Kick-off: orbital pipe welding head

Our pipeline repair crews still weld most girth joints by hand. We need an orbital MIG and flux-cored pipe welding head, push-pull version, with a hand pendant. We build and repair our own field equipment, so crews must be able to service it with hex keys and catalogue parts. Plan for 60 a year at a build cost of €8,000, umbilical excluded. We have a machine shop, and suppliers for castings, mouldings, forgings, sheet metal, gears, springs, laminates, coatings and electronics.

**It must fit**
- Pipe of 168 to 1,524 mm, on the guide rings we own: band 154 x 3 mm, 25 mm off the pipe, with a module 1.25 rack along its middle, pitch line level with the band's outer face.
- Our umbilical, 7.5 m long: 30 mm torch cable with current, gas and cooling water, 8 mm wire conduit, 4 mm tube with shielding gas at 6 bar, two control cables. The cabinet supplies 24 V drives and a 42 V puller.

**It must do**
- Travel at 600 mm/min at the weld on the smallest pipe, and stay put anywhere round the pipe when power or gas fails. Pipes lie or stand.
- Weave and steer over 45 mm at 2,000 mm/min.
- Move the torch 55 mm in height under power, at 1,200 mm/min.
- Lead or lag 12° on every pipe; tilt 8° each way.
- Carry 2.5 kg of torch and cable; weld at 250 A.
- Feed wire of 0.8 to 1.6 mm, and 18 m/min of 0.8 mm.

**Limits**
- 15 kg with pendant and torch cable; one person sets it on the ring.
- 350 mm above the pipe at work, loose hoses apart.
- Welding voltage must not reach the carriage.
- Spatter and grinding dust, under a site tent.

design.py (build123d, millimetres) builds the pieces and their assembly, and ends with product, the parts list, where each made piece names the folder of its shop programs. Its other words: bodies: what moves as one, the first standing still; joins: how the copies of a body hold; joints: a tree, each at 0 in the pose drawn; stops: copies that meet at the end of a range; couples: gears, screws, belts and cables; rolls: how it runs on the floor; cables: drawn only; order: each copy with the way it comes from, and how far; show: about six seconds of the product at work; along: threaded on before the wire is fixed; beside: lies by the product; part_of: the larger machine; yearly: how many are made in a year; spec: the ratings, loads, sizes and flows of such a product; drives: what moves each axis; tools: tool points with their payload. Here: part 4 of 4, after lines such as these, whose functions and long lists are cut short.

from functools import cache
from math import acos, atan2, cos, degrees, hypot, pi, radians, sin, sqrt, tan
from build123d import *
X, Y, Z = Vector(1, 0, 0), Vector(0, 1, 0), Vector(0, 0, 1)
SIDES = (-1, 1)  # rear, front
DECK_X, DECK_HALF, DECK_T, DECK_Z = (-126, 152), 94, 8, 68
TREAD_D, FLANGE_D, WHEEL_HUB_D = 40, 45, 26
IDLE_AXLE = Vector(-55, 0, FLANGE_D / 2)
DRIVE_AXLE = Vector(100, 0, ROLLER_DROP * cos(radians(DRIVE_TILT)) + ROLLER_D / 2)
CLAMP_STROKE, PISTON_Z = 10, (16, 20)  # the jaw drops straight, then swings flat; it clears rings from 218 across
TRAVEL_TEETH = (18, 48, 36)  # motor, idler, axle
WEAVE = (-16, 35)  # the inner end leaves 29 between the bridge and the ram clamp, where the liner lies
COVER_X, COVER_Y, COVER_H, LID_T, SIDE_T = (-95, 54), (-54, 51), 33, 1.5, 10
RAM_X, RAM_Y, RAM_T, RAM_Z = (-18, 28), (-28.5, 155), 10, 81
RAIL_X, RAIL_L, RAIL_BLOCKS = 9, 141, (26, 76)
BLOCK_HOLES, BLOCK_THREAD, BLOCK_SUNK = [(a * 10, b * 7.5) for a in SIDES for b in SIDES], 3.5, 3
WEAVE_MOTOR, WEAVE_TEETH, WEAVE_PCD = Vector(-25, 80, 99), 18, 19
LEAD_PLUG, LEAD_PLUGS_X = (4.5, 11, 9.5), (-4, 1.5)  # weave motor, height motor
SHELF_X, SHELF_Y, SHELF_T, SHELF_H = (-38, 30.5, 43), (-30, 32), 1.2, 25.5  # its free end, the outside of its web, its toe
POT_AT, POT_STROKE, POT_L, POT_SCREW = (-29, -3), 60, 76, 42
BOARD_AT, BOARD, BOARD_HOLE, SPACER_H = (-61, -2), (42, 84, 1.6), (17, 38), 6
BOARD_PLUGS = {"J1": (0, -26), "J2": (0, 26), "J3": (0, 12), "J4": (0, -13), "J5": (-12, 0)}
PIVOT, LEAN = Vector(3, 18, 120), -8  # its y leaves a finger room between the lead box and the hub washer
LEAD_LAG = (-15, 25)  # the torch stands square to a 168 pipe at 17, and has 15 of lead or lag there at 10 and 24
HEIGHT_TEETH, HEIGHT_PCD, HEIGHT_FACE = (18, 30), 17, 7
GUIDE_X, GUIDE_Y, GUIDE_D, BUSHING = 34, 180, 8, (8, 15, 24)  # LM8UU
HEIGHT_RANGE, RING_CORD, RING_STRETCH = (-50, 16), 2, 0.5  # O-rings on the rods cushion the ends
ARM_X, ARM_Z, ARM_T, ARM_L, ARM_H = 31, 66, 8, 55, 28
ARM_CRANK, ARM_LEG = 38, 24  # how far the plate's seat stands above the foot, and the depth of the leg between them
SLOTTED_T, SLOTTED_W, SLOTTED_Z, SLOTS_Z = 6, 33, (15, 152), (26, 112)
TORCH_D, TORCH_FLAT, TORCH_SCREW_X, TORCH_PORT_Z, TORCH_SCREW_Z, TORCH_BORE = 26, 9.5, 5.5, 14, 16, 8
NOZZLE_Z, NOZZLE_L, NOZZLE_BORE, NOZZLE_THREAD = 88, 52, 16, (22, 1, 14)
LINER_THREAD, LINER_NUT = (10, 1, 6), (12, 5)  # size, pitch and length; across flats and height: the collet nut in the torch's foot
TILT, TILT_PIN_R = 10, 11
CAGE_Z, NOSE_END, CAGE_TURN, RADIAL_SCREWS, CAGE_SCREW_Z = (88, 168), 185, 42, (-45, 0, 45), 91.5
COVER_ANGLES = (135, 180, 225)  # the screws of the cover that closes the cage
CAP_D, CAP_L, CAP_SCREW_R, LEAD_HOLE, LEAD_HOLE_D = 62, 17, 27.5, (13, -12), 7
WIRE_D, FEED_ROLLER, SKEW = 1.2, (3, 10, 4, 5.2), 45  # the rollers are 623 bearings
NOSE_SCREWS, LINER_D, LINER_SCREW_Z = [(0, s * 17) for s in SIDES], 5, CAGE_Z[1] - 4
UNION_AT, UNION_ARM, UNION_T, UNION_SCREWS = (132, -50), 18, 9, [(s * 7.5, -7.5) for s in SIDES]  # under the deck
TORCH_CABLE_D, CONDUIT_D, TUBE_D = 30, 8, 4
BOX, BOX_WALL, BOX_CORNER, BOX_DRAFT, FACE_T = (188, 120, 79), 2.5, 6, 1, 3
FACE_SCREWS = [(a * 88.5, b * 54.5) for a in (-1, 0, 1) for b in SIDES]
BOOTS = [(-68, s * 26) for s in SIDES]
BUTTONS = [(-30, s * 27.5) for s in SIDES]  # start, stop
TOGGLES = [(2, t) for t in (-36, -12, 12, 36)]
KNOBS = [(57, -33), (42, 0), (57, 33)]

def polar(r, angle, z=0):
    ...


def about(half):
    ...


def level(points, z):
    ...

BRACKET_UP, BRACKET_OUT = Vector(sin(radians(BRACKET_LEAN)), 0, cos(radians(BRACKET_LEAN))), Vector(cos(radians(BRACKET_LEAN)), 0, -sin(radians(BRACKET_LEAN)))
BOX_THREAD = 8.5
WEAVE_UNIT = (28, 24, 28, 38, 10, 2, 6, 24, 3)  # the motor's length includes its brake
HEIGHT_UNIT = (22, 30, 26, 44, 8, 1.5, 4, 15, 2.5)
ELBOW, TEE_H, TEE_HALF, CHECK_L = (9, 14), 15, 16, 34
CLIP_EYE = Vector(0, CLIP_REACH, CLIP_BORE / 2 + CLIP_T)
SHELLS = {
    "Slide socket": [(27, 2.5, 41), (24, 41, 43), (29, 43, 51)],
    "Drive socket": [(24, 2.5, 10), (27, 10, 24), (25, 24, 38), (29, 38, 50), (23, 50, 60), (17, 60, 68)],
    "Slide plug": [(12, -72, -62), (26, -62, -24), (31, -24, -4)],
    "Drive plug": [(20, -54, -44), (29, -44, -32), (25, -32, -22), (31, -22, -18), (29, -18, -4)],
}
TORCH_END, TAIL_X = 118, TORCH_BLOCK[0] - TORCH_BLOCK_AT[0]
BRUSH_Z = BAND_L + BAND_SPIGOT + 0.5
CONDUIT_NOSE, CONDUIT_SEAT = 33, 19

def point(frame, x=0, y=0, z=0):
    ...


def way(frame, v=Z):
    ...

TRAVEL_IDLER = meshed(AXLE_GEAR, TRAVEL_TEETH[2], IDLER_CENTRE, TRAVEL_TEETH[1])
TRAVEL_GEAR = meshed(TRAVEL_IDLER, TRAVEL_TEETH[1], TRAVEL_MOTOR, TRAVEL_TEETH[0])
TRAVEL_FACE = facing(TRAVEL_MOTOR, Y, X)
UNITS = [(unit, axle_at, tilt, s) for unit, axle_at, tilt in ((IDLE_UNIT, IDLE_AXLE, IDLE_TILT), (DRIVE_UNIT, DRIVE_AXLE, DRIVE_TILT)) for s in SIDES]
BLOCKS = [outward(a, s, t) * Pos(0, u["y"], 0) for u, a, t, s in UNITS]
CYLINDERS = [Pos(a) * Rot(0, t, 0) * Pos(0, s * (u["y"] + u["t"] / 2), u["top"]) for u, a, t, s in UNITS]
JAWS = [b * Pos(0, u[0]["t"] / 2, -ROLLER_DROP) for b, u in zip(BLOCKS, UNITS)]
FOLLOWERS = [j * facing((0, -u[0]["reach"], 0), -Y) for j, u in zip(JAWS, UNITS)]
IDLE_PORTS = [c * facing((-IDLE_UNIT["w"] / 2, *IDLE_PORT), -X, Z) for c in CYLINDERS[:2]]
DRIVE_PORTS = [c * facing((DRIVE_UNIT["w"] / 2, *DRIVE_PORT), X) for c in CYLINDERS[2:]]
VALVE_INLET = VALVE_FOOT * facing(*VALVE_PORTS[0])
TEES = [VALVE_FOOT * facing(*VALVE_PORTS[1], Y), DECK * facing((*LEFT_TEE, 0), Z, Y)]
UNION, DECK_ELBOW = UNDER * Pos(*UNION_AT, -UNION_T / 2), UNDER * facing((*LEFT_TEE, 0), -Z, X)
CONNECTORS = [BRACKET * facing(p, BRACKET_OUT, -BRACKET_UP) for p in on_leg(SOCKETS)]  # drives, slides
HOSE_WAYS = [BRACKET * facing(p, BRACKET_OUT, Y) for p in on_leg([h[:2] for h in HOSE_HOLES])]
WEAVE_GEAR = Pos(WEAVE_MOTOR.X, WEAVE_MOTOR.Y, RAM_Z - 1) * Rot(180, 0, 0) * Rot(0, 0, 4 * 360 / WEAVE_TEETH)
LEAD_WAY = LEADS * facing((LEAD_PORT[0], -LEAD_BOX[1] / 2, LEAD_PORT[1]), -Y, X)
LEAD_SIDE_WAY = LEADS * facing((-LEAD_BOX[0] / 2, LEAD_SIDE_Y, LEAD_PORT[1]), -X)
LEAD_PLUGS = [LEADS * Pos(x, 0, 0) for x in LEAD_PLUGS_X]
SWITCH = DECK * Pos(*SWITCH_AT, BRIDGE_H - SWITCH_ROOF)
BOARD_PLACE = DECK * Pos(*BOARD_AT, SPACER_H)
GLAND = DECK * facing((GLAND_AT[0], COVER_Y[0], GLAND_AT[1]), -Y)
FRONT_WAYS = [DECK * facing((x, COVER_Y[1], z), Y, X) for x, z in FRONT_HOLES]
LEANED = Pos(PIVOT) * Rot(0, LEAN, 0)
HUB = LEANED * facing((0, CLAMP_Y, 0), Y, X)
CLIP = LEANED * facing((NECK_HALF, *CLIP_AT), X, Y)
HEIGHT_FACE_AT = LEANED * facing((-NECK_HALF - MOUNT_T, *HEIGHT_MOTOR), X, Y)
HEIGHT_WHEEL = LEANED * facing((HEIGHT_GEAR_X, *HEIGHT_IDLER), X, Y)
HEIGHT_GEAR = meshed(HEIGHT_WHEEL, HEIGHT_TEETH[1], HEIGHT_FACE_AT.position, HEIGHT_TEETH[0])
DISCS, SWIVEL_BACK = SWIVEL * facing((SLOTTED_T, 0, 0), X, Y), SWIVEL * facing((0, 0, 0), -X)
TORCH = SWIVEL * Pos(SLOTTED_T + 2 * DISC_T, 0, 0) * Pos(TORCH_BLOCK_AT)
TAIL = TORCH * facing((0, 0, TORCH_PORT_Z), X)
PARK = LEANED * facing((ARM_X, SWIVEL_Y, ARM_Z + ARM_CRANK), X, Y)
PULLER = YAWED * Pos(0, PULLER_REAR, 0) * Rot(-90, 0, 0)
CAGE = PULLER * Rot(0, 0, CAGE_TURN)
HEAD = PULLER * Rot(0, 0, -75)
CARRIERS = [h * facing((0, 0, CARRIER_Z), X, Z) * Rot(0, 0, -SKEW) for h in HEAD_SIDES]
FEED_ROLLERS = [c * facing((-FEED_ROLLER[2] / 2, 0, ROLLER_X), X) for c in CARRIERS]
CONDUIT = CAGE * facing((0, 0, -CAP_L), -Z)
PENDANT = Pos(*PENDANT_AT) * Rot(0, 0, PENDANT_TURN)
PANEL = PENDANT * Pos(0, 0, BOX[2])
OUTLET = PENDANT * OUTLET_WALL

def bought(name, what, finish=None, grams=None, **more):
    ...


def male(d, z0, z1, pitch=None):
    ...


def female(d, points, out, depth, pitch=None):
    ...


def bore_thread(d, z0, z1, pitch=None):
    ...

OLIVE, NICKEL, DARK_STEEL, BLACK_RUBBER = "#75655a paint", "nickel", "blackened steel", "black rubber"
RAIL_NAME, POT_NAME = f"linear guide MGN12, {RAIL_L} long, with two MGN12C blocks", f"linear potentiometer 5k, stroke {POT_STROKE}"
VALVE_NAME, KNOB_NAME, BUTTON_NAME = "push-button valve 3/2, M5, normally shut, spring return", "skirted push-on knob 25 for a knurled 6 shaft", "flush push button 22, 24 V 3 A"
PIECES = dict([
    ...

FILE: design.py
    bought("Direction switch nut", "panel nut M6 x 0.75", NICKEL, material="brass", threads=bore_thread(6, 0, 1.6, 0.75)),
    bought("Rail", RAIL_NAME, "steel", 92, material="steel"),
    bought("Rail block", RAIL_NAME, "steel", 34, material="steel", threads=female(3, level(BLOCK_HOLES, 0), -Z, BLOCK_THREAD)),
    bought("Spacer", "hexagon spacer M3 x 6, male and female", "brass", material="brass", threads=[male(3, 0, -6), *bore_thread(3, 0.8, SPACER_H)]),
    bought("Weave potentiometer", POT_NAME, "black plastic", 25, material="plastic"), bought("Potentiometer wiper", POT_NAME, "steel", 3, material="steel"),
    bought("Torch body", "water-cooled MIG machine torch 300 A", "#9a5a44 copper", 300, material="copper",
           threads=female(12, [(TORCH_D / 2, 0, TORCH_PORT_Z)], X, 9, 1) + bore_thread(6, TORCH_END - 8, TORCH_END) + [male(16, NOZZLE_Z - 2, NOZZLE_Z + 18, 1)]
           + female(LINER_THREAD[0], [(0, 0, 0)], -Z, LINER_THREAD[2], LINER_THREAD[1])),
    bought("Liner nut", "collet nut M10 x 1 with O-ring, for a 5 mm wire liner", "brass", 6, material="brass", threads=[male(LINER_THREAD[0], 0, -LINER_THREAD[2], LINER_THREAD[1])]),
    bought("Torch tail", "sleeved end fitting M12 x 1 of a water-cooled torch cable", "#3a3632 rubber", 70, material="brass", threads=[male(12, 5, TORCH_D / 2, 1)]),
    bought("Nozzle insulator", "ceramic nozzle insulator M16 x 1 to M22 x 1", "white ceramic", 11, material="alumina ceramic",
           threads=bore_thread(16, -2, NOZZLE_THREAD[2] - 2, 1) + [male(NOZZLE_THREAD[0], 0, NOZZLE_THREAD[2] - 2, NOZZLE_THREAD[1])]),
    bought("Contact tip", "contact tip M6 for 1.2 wire", "copper", material="copper", threads=[male(6, 0, -6)]),
    bought("Conduit fitting", "wire conduit fitting M12", "#b5a98f plastic", 10, material="PA6", threads=[male(12, 0, -8)]),
    bought("Guide liner", "PTFE wire liner 2 x 4", "white plastic", 3, material="PTFE"),
    bought("Pendant box", "die-cast box 188 x 120 x 82, painted, ordered with the socket's holes", "#242424 paint", material="aluminium",
           threads=female(3, level(FACE_SCREWS, BOX[2]), Z, BOX_THREAD)),
    bought("Toggle switch", "toggle switch, 12 mm bush, 24 V 6 A", "#4a4844 steel", 22, material="steel", threads=[male(12, 0, 11, 0.75)]),
    bought("Toggle nut", "panel nut M12 x 0.75", DARK_STEEL, material="steel", threads=bore_thread(12, 0, 3, 0.75)),
    bought("Switch boot", "sealing boot with nut M12 x 0.75", BLACK_RUBBER, 6, material="rubber", threads=bore_thread(12, 0, 5, 0.75)),
    bought("Push button", BUTTON_NAME, "aluminium", 35, material="aluminium", threads=[male(22, 0, -12, 1)]),
    bought("Start cap", BUTTON_NAME, "#3f8a62 plastic", 2, material="plastic"), bought("Stop cap", BUTTON_NAME, "#c0555a plastic", 2, material="plastic"),
    bought("Button nut", "panel nut M22 x 1", "black plastic", 3, material="plastic", threads=bore_thread(22, 0, 5, 1)),
    bought("Trim potentiometer", "panel potentiometer 10k, 0.5 W", "steel", 20, material="steel", threads=[male(10, 0, 8, 0.75)]),
    bought("Potentiometer nut", "panel nut M10 x 0.75", NICKEL, material="brass", threads=bore_thread(10, 0, 2.5, 0.75)),
    bought("Knob", KNOB_NAME, "black plastic", 4, material="plastic"), *(bought(n, KNOB_NAME, "aluminium", material="aluminium") for n in ("Knob skirt", "Knob inlay")),
    bought("Pendant socket", "circular socket MIL-DTL-5015, shell 24, 24 pins", "#8a8580 nickel", 70, material="aluminium", threads=[male(38, 7, 22, 1.41)]),
    bought("Pendant plug", "circular plug MIL-DTL-5015, shell 24, 24 pins", "#9a948a nickel", 170, material="aluminium", threads=bore_thread(38, 7, 22, 1.41)),
])


def one(*names):
    return [f"{n}-1" for n in names]


def some(name, *numbers):
    return [f"{name}-{k}" for k in numbers]


def many(name, count):
    return some(name, *range(1, count + 1))


def put(copies, source=None, travel=40, **more):
    step = {"put": [copies] if isinstance(copies, str) else copies, **more}
    return step if source is None else {**step, "from": source, "travel": travel}


def group(name, *moves):
    return {"group": name, "steps": list(moves)}


def hinge(name, on, place, axis, moves=None, **more):
    return dict(name=name, type="hinge", on=on, moves=moves or name, at=place, axis=axis, **more)


LEAN_X, LEAN_Z, WIRE = way(LEANED, X), way(LEANED), way(PULLER)
REACH = [ARM_Z + ARM_CRANK - end - s * 5 / 2 for s, end in zip(SIDES, SLOTS_Z[::-1])]  # until the M5 screws meet the ends of their slots
SWING_OVER = {"torch reach": 58, "height": HEIGHT_RANGE[1]}  # where the plate's tail passes the shell
KINDS = [("Idle", 1), ("Idle", 2), ("Drive", 1), ("Drive", 2)]
TRUNNIONS = ["Idle hanger-1", "Idle hanger-2", "Drive hanger-1", "Gear cover-1"]
bodies = {"carriage": one("Deck")}
joints, joins, stops, clamp_steps, clamp_drives = [], [], [], [], []

for k, ((kind, n), block, jaw, follower) in enumerate(zip(KINDS, BLOCKS, JAWS, FOLLOWERS), 1):
    up, out, side = way(block), way(block, Y), way(block, X)
    barrel, screws = [f"{kind} cylinder-{n}", f"{kind} cylinder cap-{n}"], some(f"{kind} cylinder screw", 2 * n - 1, 2 * n)
    piston, rod = f"{kind} piston-{n}", f"{kind} piston rod-{n}"
    unit, _, tilt, _ = UNITS[k - 1]
    swing, arm, bolts = [a - tilt for a in unit["swing"]], f"{'Short jaw' if kind == 'Idle' else 'Jaw'}-{n}", (2 * k - 1, 2 * k)
    stops += [dict(joint=f"ring size {k}", at=a, between=[f"{kind} block-{n}", f"Block screw-{2 * k}"]) for a in swing]
    upper = way(CYLINDERS[k - 1], X)
    fittings = [(f"Elbow-{n}", -upper), (f"Vent-{n}", upper)] if kind == "Idle" else [(f"Straight fitting-{n}", upper), (f"Vent-{n + 3}", upper)]
    bodies[f"block {k}"] = [f"{kind} block-{n}", f"Rod bush-{k}", *barrel, *screws, *(name for name, _ in fittings)]
    bodies[f"piston {k}"] = [piston]
    bodies[f"jaw {k}"] = [rod, arm, f"Jaw pin-{k}", f"Roller stud-{k}"]
    bodies[f"roller {k}"] = [f"Clamp roller-{k}"]
    joints += [
        hinge(f"ring size {k}", "carriage", block.position, Y, f"block {k}", range=swing, holds_by=[f"{kind} block-{n}", TRUNNIONS[k - 1]], lifted=True),
        dict(name=f"clamp {k}", type="slide", on=f"block {k}", moves=f"piston {k}", at=jaw.position, axis=-up, range=[0, CLAMP_STROKE], lifted=True),
        hinge(f"swing {k}", f"piston {k}", jaw.position, -up, f"jaw {k}", range=[0, 90], after={f"clamp {k}": CLAMP_STROKE}, lifted=True),
        hinge(f"roller {k}", f"jaw {k}", follower.position, Y),
    ]
    clamp_drives += [dict(joint=f"clamp {k}", by=[barrel[0], piston], rated=unit["newtons"], peak=unit["newtons"], speed=30),
                     dict(joint=f"swing {k}", by=[piston, rod], rated=unit["torque"], peak=unit["torque"], speed=180)]  # by the cam inside the same cylinder
    joins += [[f"Rod bush-{k}", f"{kind} block-{n}", "press"], [f"Jaw pin-{k}", arm, "press"], [f"Jaw pin-{k}", rod, "press"]]
    clamp_steps += [
        group(f"clamp {k}", put(f"{kind} block-{n}"), put(f"Rod bush-{k}", -up, 15), put([*barrel, piston, rod], up, 100), put(screws, up), *(put(name, v, 10) for name, v in fittings),
              put(arm, -up, 15), put(f"Jaw pin-{k}", side, 30)),
        put(f"@clamp {k}", out, 80), put(some("Block washer", *bolts), out, 10), put(some("Block screw", *bolts), out), put([f"Roller stud-{k}", f"Clamp roller-{k}"], -out, 15),
    ]

bodies |= {
    "idle axle": [*one("Idle axle"), *some("Wheel", 1, 2), *some("Cross pin", 1, 2), *some("Axle bearing inner", 1, 2)],
    "drive axle": [*one("Drive axle", "Ring pinion", "Axle gear", "Axle key"), *some("Wheel", 3, 4), *some("Cross pin", 3, 4, 5), *some("Axle bearing inner", 3, 4)],
    "travel idler": one("Travel idler", "Travel idler bush"),
    "travel pinion": one("Travel pinion", "Pinion bearing inner", "Travel motor shaft"),
    "ram": [*one("Ram", "Rail", "Weave rack", "Stop screw", "Potentiometer wiper", "Wiper screw", "Ram clamp", "Lean screw"), *many("Rail screw", 6), *many("Weave rack screw", 2), *many("Ram clamp screw", 2)],
    "weave pinion": one("Weave pinion", "Weave pinion screw", "Weave motor shaft"),
    "slide body": [*one("Lean hub", "Hub washer", "Hub screw", "Hub dowel", "Pointer screw", "Height neck", "Lead clip", "Lead clip screw", "Motor mount", "Height gearhead", "Height motor", "Height idler pin", "Height slider"),
                   *many("Mount screw", 3), *many("Height motor screw", 2), *many("Neck screw", 2), *many("Ball bushing", 4)],
    "height pinion": one("Height pinion", "Height pinion screw", "Height motor shaft"),
    "height idler": one("Height idler"),
    "shell": [*one("Height shell", "Height rack", "Torch arm", "Park pin"), *many("Guide rod", 2), *many("Stop ring", 4), *many("Guide rod screw", 4),
              *many("Height rack screw", 2), *many("Torch arm screw", 2)],
    "park disc": [*one("Park disc"), *many("Plate screw", 2), *many("Plate washer", 2)],
    "bracket": one("Slotted plate", "Swivel seat", "Swivel washer"),
    "torch": [*one("Swivel disc", "Tilt pin", "Swivel screw", "Wave washer", "Torch block", "Torch body", "Torch tail", "Liner nut", "Nozzle insulator", "Contact tip", "Nozzle"), *many("Disc screw", 2), *many("Torch screw", 2)],
    "roller head": [*one("Puller rotor", "Puller shaft", "Head sleeve", "Roller head", "Exit guide", "Head screw", "Pressure nut"),
                    *(c for n in ("Puller bearing inner", "Roller carrier", "Feed roller inner", "Feed roller pin", "Pressure finger", "Finger washer", "Finger screw") for c in many(n, 2))],
    "feed roller 1": some("Feed roller", 1),
    "feed roller 2": some("Feed roller", 2),
}
joints += [
    hinge("travel", "carriage", DRIVE_AXLE, Y, "drive axle"),
    hinge("idle axle", "carriage", IDLE_AXLE, Y),
    hinge("travel idler", "carriage", TRAVEL_IDLER.position, Y),
    hinge("travel pinion", "carriage", TRAVEL_GEAR.position, Y),
    dict(name="weave", type="slide", on="carriage", moves="ram", at=(RAIL_X, sum(RAIL_BLOCKS) / 2, RAM_Z - 4), axis=Y, range=WEAVE),
    hinge("weave pinion", "carriage", WEAVE_GEAR.position, Z),
    hinge("lead and lag", "ram", HUB.position, Y, "slide body", range=[a - LEAN for a in LEAD_LAG], holds_by=one("Ram clamp", "Lean hub")),
    dict(name="height", type="slide", on="slide body", moves="shell", at=point(LEANED, 0, GUIDE_Y, 0), axis=LEAN_Z, range=HEIGHT_RANGE),
    hinge("height idler", "slide body", HEIGHT_WHEEL.position, LEAN_X),
    hinge("height pinion", "slide body", HEIGHT_GEAR.position, LEAN_X),
    # With its two screws slack, the plate turns over from parked (0) to welding (-180), and slides on them to the pipe's size.
    hinge("torch park", "shell", PARK.position, LEAN_X, "park disc", range=[-180, 0], after=SWING_OVER, holds_by=one("Park disc", "Torch arm"), lifted=True),
    dict(name="torch reach", type="slide", on="park disc", moves="bracket", at=point(PARK, z=ARM_T), axis=LEAN_Z, range=REACH, holds_by=one("Slotted plate", "Plate washer")),
    hinge("tilt", "bracket", DISCS.position, LEAN_X, "torch", range=about(TILT), holds_by=one("Swivel disc", "Swivel seat")),
    hinge("wire feed", "carriage", HEAD.position, WIRE, "roller head"),
    *(hinge(f"feed roller {k}", "roller head", r.position, way(r)) for k, r in enumerate(FEED_ROLLERS, 1)),
]
stops += [
    *(dict(joint="weave", at=end, between=["Stop screw-1", f"Stop post-{k}"]) for k, end in enumerate(WEAVE, 1)),
    *(dict(joint="lead and lag", at=a - LEAN, between=one("Hub dowel", "Ram clamp")) for a in LEAD_LAG),
    *(dict(joint="tilt", at=a, between=one("Tilt pin", "Swivel seat")) for a in about(TILT)),
    *(dict(joint="torch park", at=a, between=one("Park disc", "Park pin")) for a in (-180, 0)),
    *(dict(joint="torch reach", at=a, between=one("Slotted plate", "Plate screw")) for a in REACH),
    dict(joint="height", at=HEIGHT_RANGE[0], between=["Stop ring-2", "Ball bushing-2"]),
    dict(joint="height", at=HEIGHT_RANGE[1], between=["Stop ring-1", "Ball bushing-1"]),
]
joins += [[a, b, "press"] for a, b in [
    *((f"Cross pin-{k}", f"Wheel-{k}") for k in range(1, 5)), ("Cross pin-5", "Ring pinion-1"),
    *((f"Cross pin-{k}", "Idle axle-1" if k < 3 else "Drive axle-1") for k in range(1, 6)),
    *((f"Axle bearing inner-{k}", "Idle axle-1" if k < 3 else "Drive axle-1") for k in range(1, 5)),
    *zip(many("Axle bearing outer", 4), TRUNNIONS[:3] + one("Gear case")),
    one("Pinion bearing inner", "Travel pinion"), one("Pinion bearing outer", "Gear case"),
    *((c, "Deck-1") for n in ("Stop post", "Rail block dowel", "Bridge dowel") for c in many(n, 2)), *((c, "Motor plate-1") for c in many("Motor plate dowel", 2)),
    one("Travel idler pin", "Gear case"), one("Travel idler bush", "Travel idler"), one("Hub dowel", "Height neck"), one("Height idler pin", "Height neck"),
    *((f"Stop ring-{k}", f"Guide rod-{(k + 1) // 2}") for k in range(1, 5)),
    one("Swivel seat", "Slotted plate"), one("Tilt pin", "Swivel disc"), one("Park pin", "Torch arm"), one("Exit guide", "Roller head"), one("Guide liner", "Conduit fitting"),
    *((c, "Puller shaft-1") for c in many("Puller bearing inner", 2)), *zip(many("Puller bearing outer", 2), one("Puller shield", "Puller housing")),
    *zip(many("Feed roller pin", 2), many("Roller carrier", 2)), *zip(many("Feed roller inner", 2), many("Feed roller pin", 2)),
]]
joins += [[*one(a, b), "glue"] for a, b in (("Puller stator", "Puller housing"), ("Puller rotor", "Puller shaft"), ("Head sleeve", "Puller shaft"), ("Puller lead bush", "Puller cap"))]
joins += [[c, on, "glue"] for n, count, on in (("Ball bushing", 4, "Height slider-1"), ("Lead bush", 2, "Lead box-1"), ("Lead plug", 2, "Weave bridge-1")) for c in many(n, count)]
joins += [[*one("Puller clamp", "Puller housing"), "clamp"], [*one("Hose clip", "Hose grommet"), "clamp"],
          *([*one(f"{n} grommet", "Connector bracket"), "snap"] for n in ("Hose", "Conduit", "Tube")), *([c, "Cover lid-1", "snap"] for c in many("Lid grommet", 2)),
          *([f"Knob-{k}", f"Trim potentiometer-{k}", "press"] for k in (1, 2, 3))]


def bearing(name, k):
    return [f"{name} bearing inner-{k}", f"{name} bearing outer-{k}"]


def wheels(*numbers):
    return [step for k, s in zip(numbers, SIDES) for step in (put(f"Wheel-{k}", Y * s, 60), put(f"Cross pin-{k}", X, 30), put(bearing("Axle", k), Y * s, 30))]


def radial(name, angles=RADIAL_SCREWS):
    return [put(f"{name}-{k}", way(CAGE, polar(1, a)), 15) for k, a in enumerate(angles, 1)]


# Screws in what turns or weaves (pinions, roller head, rail, racks, ram) go in with threadlocker; the ports are sealed with it too.
order = [
    put("Deck-1"),
    group("valve", put(one("Valve", "Valve guard", "Valve button")), put("Check valve-1", -Y, 10), put("Tee-1", X, 10), put("Vent-3", -Z, 10)),
    put("@valve", Z), put(many("Valve screw", 2), -Z), put("Tee-2", Z, 10), put("Elbow-3", -Z, 10), put("Union tee-1", -Z, 15), put(many("Union screw", 2), -Z),
    put(many("Stop post", 2) + many("Rail block dowel", 2), Z), put(many("Spacer", 4), Z),
    group("ram", put("Ram-1"), put("Rail-1", -Z), put("Weave rack-1", -Z), put(many("Rail screw", 6) + many("Weave rack screw", 2) + one("Stop screw"), -Z),
          put("Rail block-2", -Y, 130), put("Rail block-1", -Y, 80)),
    put("@ram", Z), put(many("Rail block screw", 8), -Z),
    put(one("Weave potentiometer", "Potentiometer wiper"), Z), put(many("Potentiometer screw", 2), Z), put("Wiper screw-1", -X, 15),
    group("lead box", put("Lead box-1"), put("Lead bush-1", -Y, 10), put("Lead bush-2", -X, 10)),
    group("weave motor", put(one("Weave gearhead", "Weave motor", "Weave encoder cap", "Weave motor shaft")), put("Weave bridge-1", -Z), put(many("Weave motor screw", 2), -Z),
          put("Weave pinion-1", -Z), put("Weave pinion screw-1", way(WEAVE_GEAR, -X), 25), put("Direction switch-1", -Z, 50), put("Direction switch nut-1", Z, 20),
          put(many("Lead plug", 2), Z), put("@lead box", Z), put(many("Lead box screw", 2), Z)),
    put("@weave motor", -X, 160), put(many("Bridge dowel", 2), -Z, 20), put(many("Bridge screw", 2), Z),
    group("idle axle", put("Idle axle-1"), *wheels(1, 2), put("Idle hanger-1", -Y), put("Idle hanger-2", Y)),
    put("@idle axle", -Z), put(many("Hanger screw", 4), -Z),
    group("drive axle", put("Drive axle-1"), put("Ring pinion-1", Y, 120), put("Cross pin-5", X, 30), *wheels(3, 4), put("Drive hanger-1", -Y)),
    put("@drive axle", -Z), put(some("Hanger screw", 5, 6), -Z),
    group("travel pinion", put("Travel pinion-1"), put(bearing("Pinion", 1), -Y, 15)),
    group("travel motor", put(one("Travel gearhead", "Travel motor", "Travel motor shaft")), put("Motor plate-1", Y), put(many("Travel motor screw", 4) + many("Motor plate dowel", 2), Y),
          put("Gear case-1", Y), put("@travel pinion", Y), put("Travel idler pin-1", Y)),
    put("@travel motor", Y, 140), put(many("Motor plate screw", 2), -Z, 70), put("Axle key-1", Y, 15), put("Axle gear-1", Y),
    group("travel idler", put("Travel idler-1"), put("Travel idler bush-1", Y, 12)),
    put("@travel idler", Y), put("Gear cover-1", Y), put(many("Lower case screw", 2) + many("Upper case screw", 2), Y),
    put("Cable shelf-1", Z), put(many("Shelf screw", 2), Z),
    put("Terminal board-1", Z), put(many("Board screw", 4), Z), put(many("Cover side", 2), Z), put(many("Cover side screw", 4), -Z),
    group("lid", put("Cover lid-1"), put("Gland-1", -Y, 15), put("Gland nut-1", Y, 12), put(many("Lid grommet", 2), Y, 10)),
    put("@lid", Z, 90), put(many("Lid screw", 4), Z),
    put("Connector bracket-1", Z), put(many("Bracket screw", 2), Z), put(one("Hose grommet", "Conduit grommet", "Tube grommet"), BRACKET_OUT, 20), put("Hose clip-1", -BRACKET_OUT, 12),
    put(one("Drive socket", "Slide socket"), BRACKET_OUT, 25), put(many("Socket screw", 8), BRACKET_OUT, 80), put(one("Drive plug", "Slide plug"), -BRACKET_OUT, 20),
    put(many("Handle", 2), Z, 100), put(many("Handle screw", 4), -Z),
    *clamp_steps,
    group("height motor", put(one("Height gearhead", "Height motor", "Height motor shaft")), put("Motor mount-1", LEAN_X), put(many("Height motor screw", 2), LEAN_X),
          put("Height pinion-1", LEAN_X), put("Height pinion screw-1", way(HEIGHT_GEAR, -X), 12)),
    group("slider", put("Height slider-1"), put(some("Ball bushing", 1, 3), -LEAN_Z), put(some("Ball bushing", 2, 4), LEAN_Z),
          put(many("Guide rod", 2), LEAN_Z, 110), put(some("Stop ring", 1, 3), -LEAN_Z, 20), put(some("Stop ring", 2, 4), LEAN_Z, 20)),
    group("shell", put("Height shell-1"), put("Height rack-1", -Y), put(many("Height rack screw", 2), Y), put("Torch arm-1", Y), put(many("Torch arm screw", 2), -Y), put("Park pin-1", -LEAN_X, 15)),
    group("height slide", put("Height neck-1"), put("Height idler pin-1", -LEAN_X), put("Height idler-1", -LEAN_X), put("@height motor", -LEAN_X), put(many("Mount screw", 3), -LEAN_X, 90),
          put("Hub dowel-1", -Y), put("Lean hub-1", -Y), put("Ram clamp-1", -Y), put("Hub washer-1", -Y), put("Hub screw-1", -Y, 50), put("Pointer screw-1", LEAN_Z),
          put("Lead clip-1", LEAN_X), put("Lead clip screw-1", LEAN_X),
          put("@slider", Y), put(many("Neck screw", 2), Y), put("@shell", Y), put(many("Guide rod screw", 4), -Y)),
    put("@height slide", Z, 60), put(many("Ram clamp screw", 2), -Z), put("Lean screw-1", Z), put("Spatter tray-1", -Z), put(many("Tray screw", 2), -Z),
    group("torch", put("Torch block-1"), put("Swivel disc-1", -LEAN_X), put(many("Disc screw", 2) + one("Tilt pin"), -LEAN_X), put("Torch body-1", LEAN_Z), put("Torch tail-1", LEAN_X), put(many("Torch screw", 2), -Y),
          put("Liner nut-1", -LEAN_Z, 15), put("Nozzle insulator-1", LEAN_Z), put("Contact tip-1", LEAN_Z), put("Nozzle-1", LEAN_Z, 60)),
    group("torch bracket", put("Slotted plate-1"), put("Swivel seat-1", LEAN_X), put("@torch", LEAN_X), put("Swivel washer-1", -LEAN_X), put("Wave washer-1", -LEAN_X), put("Swivel screw-1", -LEAN_X)),
    put("Park disc-1", -LEAN_X, 15), put("@torch bracket", LEAN_X), put(many("Plate washer", 2), LEAN_X), put(many("Plate screw", 2), LEAN_X),
    *(group(f"carrier {k}", put(f"Roller carrier-{k}"), put([f"Feed roller inner-{k}", f"Feed roller-{k}"], -way(c), 15), put(f"Feed roller pin-{k}", way(c, X), 20)) for k, c in enumerate(CARRIERS, 1)),
    group("roller head", put("Roller head-1"), put("Exit guide-1", WIRE, 15), *(step for k, c in enumerate(CARRIERS, 1) for step in (
        put(f"@carrier {k}", way(c), 20), put(f"Finger washer-{k}", way(c), 10), put(f"Pressure finger-{k}", way(c), 10), put(f"Finger screw-{k}", way(c), 10))), put("Pressure nut-1", -WIRE)),
    group("rotor", put("Puller shaft-1"), put("Puller rotor-1", -WIRE, 70), put(bearing("Puller", 1), -WIRE), put(bearing("Puller", 2), WIRE), put("Head sleeve-1", WIRE)),
    group("cage", put("Puller cage-1"), put("Wire outlet-1", -WIRE, 90), put(many("Outlet screw", 2), WIRE), put("Liner screw-1", way(CAGE, -X), 35)),
    group("puller", put("Puller housing-1"), put("@rotor", -WIRE, 110), put("Puller stator-1", -WIRE, 90), put("Puller shield-1", -WIRE), put("Puller clamp-1", WIRE, 80), *radial("Shield screw"),
          put("Puller cap-1", -WIRE), put(many("Puller cap screw", 4), -WIRE), put(one("Conduit fitting", "Puller lead bush"), -WIRE), put("Guide liner-1", -WIRE, 185),
          put("@roller head", WIRE), put("Head screw-1", way(HEAD, X), 35),
          put("@cage", WIRE, 90), *radial("Cage screw"), put("Puller cover-1", way(CAGE, -X)), *radial("Puller cover screw", COVER_ANGLES), put("Puller clamp screw-1", Z, 50)),
    put("Puller arm-1", Z), put(many("Puller arm screw", 2), -Z), put("@puller", Z, 90), put("Knuckle washer-1", -WIRE, 10), put("Knuckle screw-1", -WIRE, 50),
    group("panel", put("Pendant face-1"), put(many("Toggle switch", 6) + many("Trim potentiometer", 3), -Z),
          put(many("Toggle nut", 4) + many("Switch boot", 2) + many("Potentiometer nut", 3), Z), *(put([f"{n}-{k}" for n in ("Knob", "Knob skirt", "Knob inlay")], Z) for k in (1, 2, 3)),
          put(one("Push button", "Start cap"), Z, 60), put(["Push button-2", "Stop cap-1"], Z, 60), put(many("Button nut", 2), -Z, 50),
          put(many("Side guard", 2) + one("End guard"), Z), put(many("Guard screw", 6), -Z)),
    group("pendant", put("Pendant box-1"), put("Pendant socket-1", way(OUTLET)), put(many("Pendant socket screw", 4), way(OUTLET)), put(many("Pendant socket nut", 4), -way(OUTLET), 10),
          put("@panel", Z, 50), put("Pendant plug-1", way(OUTLET)),
          *(put(some("Face screw", k, k + 2, k + 4), path=[Z * 13, way(PENDANT, Y) * s * 40]) for k, s in enumerate(SIDES, 1))),
    put("@pendant", Z, 100),
]


def cable(d, finish, *marks):
    """Marks are points, (point, direction) ends, or the name of the body that carries the points after it."""
    body, path = "carriage", []
    for mark in marks:
        if isinstance(mark, str):
            body = mark
        else:
            path.append((body, *mark) if isinstance(mark, tuple) and len(mark) == 2 else (body, Vector(mark), None))
    spots = [Vector(p) for _, p, _ in path]
    ahead = [(b - a).normalized() for a, b in zip(spots, spots[1:])]
    runs = [(a + b).normalized() for a, b in zip(ahead[:1] + ahead, ahead + ahead[-1:])]
    return dict(d=d, finish=finish, through=[[body, p, run if fixed is None else fixed] for (body, _, fixed), p, run in zip(path, spots, runs)])


def leaves(frame, x=0, y=0, z=0, along=Z):
    return point(frame, x, y, z), way(frame, along)


def enters(frame, x=0, y=0, z=0, along=Z):
    return point(frame, x, y, z), -way(frame, along)


def sleeved(y, z):
    """The way of one line through the umbilical's sleeve, toward the head, beside the others."""
    return [Vector(p) + Vector(0, y, z) for p in UMBILICAL[::-1]]


def past_bracket(k):
    return [enters(HOSE_WAYS[k], z=z) for z in (15, -15)]


SLEEVE, GREY_PVC, WHITE_PTFE, TUBE = "#2c2926 rubber", "#6f6e6a plastic", "#e6e6e2 plastic", "black plastic"
SLIDE_PLUG, DRIVE_PLUG = (SHELLS[name][0][1] + 5 for name in ("Slide plug", "Drive plug"))
HEADERS = {name: BOARD_PLACE * Pos(x, y, BOARD[2]) for name, (x, y) in BOARD_PLUGS.items()}
UMBILICAL = [(232, -64, 80), (273, -55, 57), (326, -54, 31), (380, -60, 21), (440, -66, 21)]
OVER_RAM = DECK_Z + (SHELF_H + COVER_H - LID_T) / 2
PLUG_END = LEAD_PLUG[1] / 2
PANEL_PARTS = [(p, -18) for p in TOGGLES + BOOTS] + [(p, -38) for p in BUTTONS] + [(p, -13) for p in KNOBS]

# The controller and the welding source stand in their own cabinet, with the fuses; all rails come down the umbilical.
#   24 V, 0.93 A peak  travel servo amplifier - Drive socket - black 5 mm cable, 6 x 0.25 mm2 - travel motor and its tachometer
#   24 V, 0.2 A        brake output - the same cable - travel brake, which its spring shuts
#   42 V, 9 A peak     puller amplifier - Drive socket - white lead, 2 x 0.5 mm2 PTFE - puller brushes; it sets the pull, the floor feeder's encoder the wire speed
#   24 V, 0.45 A peak  weave servo amplifier - Slide socket - grey cable - board J1, J2 - plug in the lead box - weave motor
#   24 V, 0.1 A        weave brake output - Slide socket - grey cable - board J1, J2 - the same plug - weave brake, which its spring shuts
#   24 V, 0.22 A peak  height servo amplifier - Slide socket - grey cable - board J1, J3 - plug in the lead box - white pair - height motor
#   5 V, 0.1 A         encoder inputs - Slide socket - grey cable - board J1, J2, J3 - the same plugs - both encoders
#   5 V, 1 mA          direction input - Slide socket - grey cable - board J1, J5 - direction switch
#   10 V, 2 mA         weave position input - Slide socket - grey cable - board J1, J4 - potentiometer
#   24 V, 0.1 A        pendant inputs - pendant cable - switches, trims and buttons; the stop button drops the amplifiers, the brake outputs and the weld contactor, and shorts the motors
#   35 V, 300 A        welding source - water-cooled torch cable, with the shielding gas - torch; the return is clamped to the pipe
#   6 bar              shielding gas - check valve - push-button valve - its one outlet - Tee-1, union tee, Tee-2 - all four clamp cylinders
# The clamps are open only while the button is held; let go, the valve vents them through Vent-3 and their springs shut them.
cables = [
    cable(42, SLEEVE, *UMBILICAL),
    cable(TORCH_CABLE_D, SLEEVE, *sleeved(4, -3.8), *past_bracket(0), (128, -62, 112), (90, -60, 130), (69, -48, 168), (56, -22, 205), (58, 12, 224), (88, 40, 234),
          "ram", (127, 60, 230), (167, 80, 214), (197, 100, 204), (206, 130, 205), (197, 157, 216), "shell", (152, 217, 254), "torch", (point(TAIL, z=TAIL_X + 12), Vector(-0.88, 0.47, 0.1))),

    cable(9, GREY_PVC, leaves(CONNECTORS[0], z=62), (272, -90, 94), (262, -108, 70), (229, -114, 61), (200, -104, 66), (203, -84, 79), *sleeved(-16, 0)[::-1]),
    cable(9, GREY_PVC, leaves(CONNECTORS[1], z=45), (262, -51, 100), (290, -53, 70), *sleeved(0, 16)[2::-1]),
    # wire: conduit, puller, liner
    cable(CONDUIT_D, BLACK_RUBBER, *sleeved(-11.3, 11.3), *past_bracket(1), (138, -91, 114), (112, -95, 121), (80, -106, 130), (47, -137, 143), (5, -186, 172), (-45, -237, 193), (-95, -262, 186), (-160, -266, 155), (-210, -238, 127), (-224, -185, 110),
          enters(CONDUIT, z=CONDUIT_NOSE), enters(CONDUIT, z=CONDUIT_SEAT)),
    cable(WIRE_D, "copper", enters(CONDUIT, z=CONDUIT_SEAT), leaves(PULLER, z=LINER_SCREW_Z - 3)),
    cable(LINER_D, "#b3242f plastic", leaves(PULLER, z=LINER_SCREW_Z - 3), leaves(PULLER, z=NOSE_END), (-190, 117, 101), (-152, 127, 95), (-85, 124, 90), "ram", (-20, 115, 97), (28, 115, 97), (68, 147, 107), (95, 176, 136),
          "shell", (101, 207, 184), "torch", (point(TORCH, 8, -8, -35), way(TORCH, (-0.3, 0.4, 0.87))), leaves(TORCH, z=-LINER_NUT[1]), leaves(TORCH, z=TORCH_END - 6)),
    # drives
    cable(5, BLACK_RUBBER, enters(CONNECTORS[0], -3, 2, DRIVE_PLUG), (95, -96, 160), (60, -103, 161), (24, -88, 158), (16, -62, 155), (28, -36, 151), (52, -18, 146), (point(TRAVEL_FACE, 0, -20, -92), Vector(0.5, 0, -0.87))),
    cable(2.5, WHITE_PTFE, enters(CONNECTORS[0], 3, -3, DRIVE_PLUG), (100, -96, 154), (70, -116, 143), (62, -138, 127), (47, -163, 109), (8, -174, 80), (-90, -180, 51), (-168, -164, 80), (-197, -151, 91)),
    cable(4.5, BLACK_RUBBER, (-195, -152, 90.5), (-205, -134, 97), leaves(CAGE, *LEAD_HOLE, -CAP_L), leaves(CAGE, *LEAD_HOLE, BRUSH_Z)),
    # slides; inside the gland the cable's sheath is off, and its cores lie on the shelf
    cable(7, GREY_PVC, enters(CONNECTORS[1], z=SLIDE_PLUG), (103, -55, 161), (83, -68, 170), (66, -92, 171), (56, -127, 153), (62, -166, 116), (35, -175, 84), (0, -135, 78), (8, -104, 78), enters(GLAND, z=26), enters(GLAND, z=-8)),
    cable(5, GREY_PVC, enters(GLAND, z=-8), (37, -28, 88), (32, -12, OVER_RAM - 0.2), (14, -5, OVER_RAM), (-10, -6, OVER_RAM), (-40, -17, OVER_RAM), (-56, -26, 90), enters(HEADERS["J1"])),
    *(cable(2.5, TUBE, leaves(HEADERS[name]), (-56, 18 + 6 * s, 91), (-41, 18 + 4 * s, OVER_RAM), (-10, 22 + 2 * s, OVER_RAM), (24, 26 + 2 * s, OVER_RAM), (35 - 1.3 * s, 33 + s, 93), (36 - 1.3 * s, 42, 84.5), leaves(FRONT_WAYS[0], -1.3 * s),
            (39 - 1.3 * s, 61 - s, 90), (36 - s, 58 - 1.4 * s, 103), (21, 52 - 1.4 * s, 106), enters(LEAD_WAY, -1.4 * s, -2), enters(mated, 0, -PLUG_END, 5, -Y)) for name, s, mated in zip(("J2", "J3"), (1, -1), LEAD_PLUGS)),
    cable(2.5, TUBE, leaves(HEADERS["J4"]), (-56, -13, 88), (-45, -11, 84), ((POT_AT[0] - 6.5, -11, DECK_Z + 9), X)),
    cable(2, TUBE, leaves(HEADERS["J5"]), (-72, 6, 91), (-66, 28, 92), (-57, 43, 80), leaves(FRONT_WAYS[1], z=-2), (-55, 62, 74.5), (-55, 73, 74), leaves(SWITCH, z=-15)),
    cable(2, TUBE, leaves(LEAD_PLUGS[0], 0, PLUG_END, 4, Y), (4, 87, 106), leaves(LEAD_SIDE_WAY), (-7, 81, 115), ((WEAVE_MOTOR.X + WEAVE_UNIT[2] / 2, WEAVE_MOTOR.Y, 128), Vector(-0.6, 0, 0.8))),
    *(cable(3, WHITE_PTFE, leaves(LEAD_PLUGS[1], 0, 1 - 3.5 * s, LEAD_PLUG[2], Vector(0, -0.6, 0.8)), (10 + 1.6 * s, 71.5 - 2 * s, 112 - s), leaves(LEAD_WAY, 1.6 * s, 2, -2),
            (3 * s, 40, 128), (-17 + 3 * s, 26 - 4 * s, 151), (-41, 27 - 4 * s, 155), (-61 - 2 * s, 57, 163), (-70 - 2 * s, 103, 159),
            "slide body", (-48 - 2 * s, 163, 187), (-19, 179 + 2 * s, 205), (5, 181 + 2 * s, 207 + s), (21 + 1.5 * s, 184 + s, 188), (20 + 1.5 * s, 186, 162),
            *(enters(CLIP, *(CLIP_EYE + Vector(x, 0, 1.5 * s)), X) for x in (3, -3)), (20 + 1.5 * s, 166, 160), (8, 166, 168 + 1.6 * s), (-25, 169 + 2 * s, 164), enters(HEIGHT_FACE_AT, 2 * s, HEIGHT_UNIT[2] / 2 - 0.5, -HEIGHT_UNIT[1] - 5, Y)) for s in SIDES),
    # gas to the clamps
    cable(TUBE_D, TUBE, *sleeved(10.5, 15), *past_bracket(2), (147, -42, 107), (128, -38, 97), enters(VALVE_INLET, z=CHECK_L), enters(VALVE_INLET, z=CHECK_L - 10)),
    cable(TUBE_D, TUBE, leaves(TEES[0], TEE_HALF - 8, 0, TEE_H, X), leaves(TEES[0], TEE_HALF, 0, TEE_H, X), (162, 92, 80), "block 4", (170, 110, 97), enters(DRIVE_PORTS[1], z=16), enters(DRIVE_PORTS[1], z=7)),
    cable(TUBE_D, TUBE, leaves(TEES[0], 8 - TEE_HALF, 0, TEE_H, -X), leaves(TEES[0], -TEE_HALF, 0, TEE_H, -X), (163, 2, 73), (173, -27, 63), (166, -45, 57), enters(UNION, UNION_ARM, along=X), enters(UNION, UNION_ARM - 8, along=X)),
    cable(TUBE_D, TUBE, leaves(UNION, 0, 8 - UNION_ARM, along=-Y), leaves(UNION, 0, -UNION_ARM, along=-Y), (143, -84, 55.5), (169, -95, 60), "block 3", (180, -108, 78), (172, -123, 100), enters(DRIVE_PORTS[0], z=16), enters(DRIVE_PORTS[0], z=7)),
    cable(TUBE_D, TUBE, leaves(UNION, 8 - UNION_ARM, along=-X), leaves(UNION, -UNION_ARM, along=-X), (60, -44, 54), (0, -25, 52), (-60, -6, 51), enters(DECK_ELBOW, 14, 0, ELBOW[0], X), enters(DECK_ELBOW, 6, 0, ELBOW[0], X)),
    cable(TUBE_D, TUBE, leaves(TEES[1], 8 - TEE_HALF, 0, TEE_H, -X), (-111, -33, 81), (-128, -47, 72), (-140, -63, 58), (-156, -88, 46), "block 1", (-148, -109, 42), enters(IDLE_PORTS[0], 14, 0, ELBOW[0], X), enters(IDLE_PORTS[0], 6, 0, ELBOW[0], X)),
    cable(TUBE_D, TUBE, leaves(TEES[1], TEE_HALF - 8, 0, TEE_H, X), (-112, 28, 80), (-127, 45, 72), (-144, 77, 56), "block 2", (-146, 104, 43), enters(IDLE_PORTS[1], 14, 0, ELBOW[0], X), enters(IDLE_PORTS[1], 6, 0, ELBOW[0], X)),
    # pendant
    cable(22, BLACK_RUBBER, leaves(OUTLET, z=70), leaves(OUTLET, z=122), (310, -372, 24), (390, -396, 11)),
    *(cable(1.5, GREY_PVC, enters(OUTLET, y / 4 + s, -x / 8, -10), point(PENDANT, (x + 75) / 2, 0.7 * y + s, 15 + x / 12), leaves(PANEL, x, y + 4 * s, z)) for (x, y), z in PANEL_PARTS for s in SIDES),
]

RUN = 200
product = {
    "name": "Orbital pipe welding head, push-pull version, with pendant",
    "yearly": 60,
    "part_of": "orbital pipe welding system",
    "pieces": PIECES,
    "bodies": bodies,
    "joins": joins,
    "joints": joints,
    "stops": stops,
    "couples": [
        dict(follows="travel idler", drive="travel", ratio=-TRAVEL_TEETH[2] / TRAVEL_TEETH[1], between=one("Travel idler", "Axle gear")),
        dict(follows="travel pinion", drive="travel idler", ratio=-TRAVEL_TEETH[1] / TRAVEL_TEETH[0], between=one("Travel pinion", "Travel idler")),
        dict(follows="weave pinion", drive="weave", ratio=360 / (pi * WEAVE_TEETH), between=one("Weave pinion", "Weave rack")),
        dict(follows="height idler", drive="height", ratio=360 / (pi * HEIGHT_TEETH[1]), between=one("Height idler", "Height rack")),
        dict(follows="height pinion", drive="height idler", ratio=-HEIGHT_TEETH[1] / HEIGHT_TEETH[0], between=one("Height pinion", "Height idler")),
    ],
    # The amplifiers' current limits hold the three gearmotors to these peaks, which their gearheads bear. The clamps' force is their springs'.
    "drives": [
        dict(joint="travel", by=one("Travel gearhead", "Travel motor shaft"), rated=8, peak=12, speed=48.5, brake=True),  # 762 mm a minute at the weld, on the smallest pipe
        dict(joint="weave", by=one("Weave gearhead", "Weave motor shaft"), rated=80, peak=120, speed=42.3, brake=True),  # 2540 mm a minute
        dict(joint="height", by=one("Height gearhead", "Height motor shaft"), rated=60, peak=80, speed=25.3),  # 1520 mm a minute
        dict(joint="wire feed", by=one("Puller stator", "Puller rotor"), rated=0.13, peak=0.35, speed=52600),  # 22 m a minute of the thinnest wire, 0.8
        *clamp_drives,
    ],
    "tools": [dict(on="Contact tip-1", at=point(TORCH, 0, 0, NOZZLE_Z + NOZZLE_L), payload_kg=2.5)],
    "rolls": {"along": X, "wheels": [["idle axle", "Wheel-1", "Wheel-2"], ["roller 3", "Clamp roller-3"], ["roller 4", "Clamp roller-4"]]},
    "beside": one("Pendant box"),
    "cables": cables,
    "order": order,
    "show": [
        {"move": {**SWING_OVER, "lead and lag": -LEAN}, "seconds": 0.6},
        {"move": {"torch park": -150}, "seconds": 1.1},
        {"move": {"torch park": -180, "torch reach": 36}, "seconds": 0.7},
        {"move": {"height": -18}, "seconds": 0.7},
        *({"move": {"roll": RUN * k / 6, "travel": degrees(RUN * k / 6 / (TREAD_D / 2)), "weave": sum(WEAVE) / 2 - 20 * (-1) ** k, "wire feed": 540 * k}, "seconds": 0.6, "steady": True} for k in range(1, 7)),
        {"move": {"height": 10, "weave": 0}, "seconds": 0.6},
    ],
    "spec": {"grams": 13040, "volts": 24, "flows": [{"of": "argon", "bar": 0.2, "in": point(TAIL, z=TAIL_X + 8), "out": point(TORCH, 6, 0, NOZZLE_Z + NOZZLE_L - 8), "bore": 1.5}]},
}
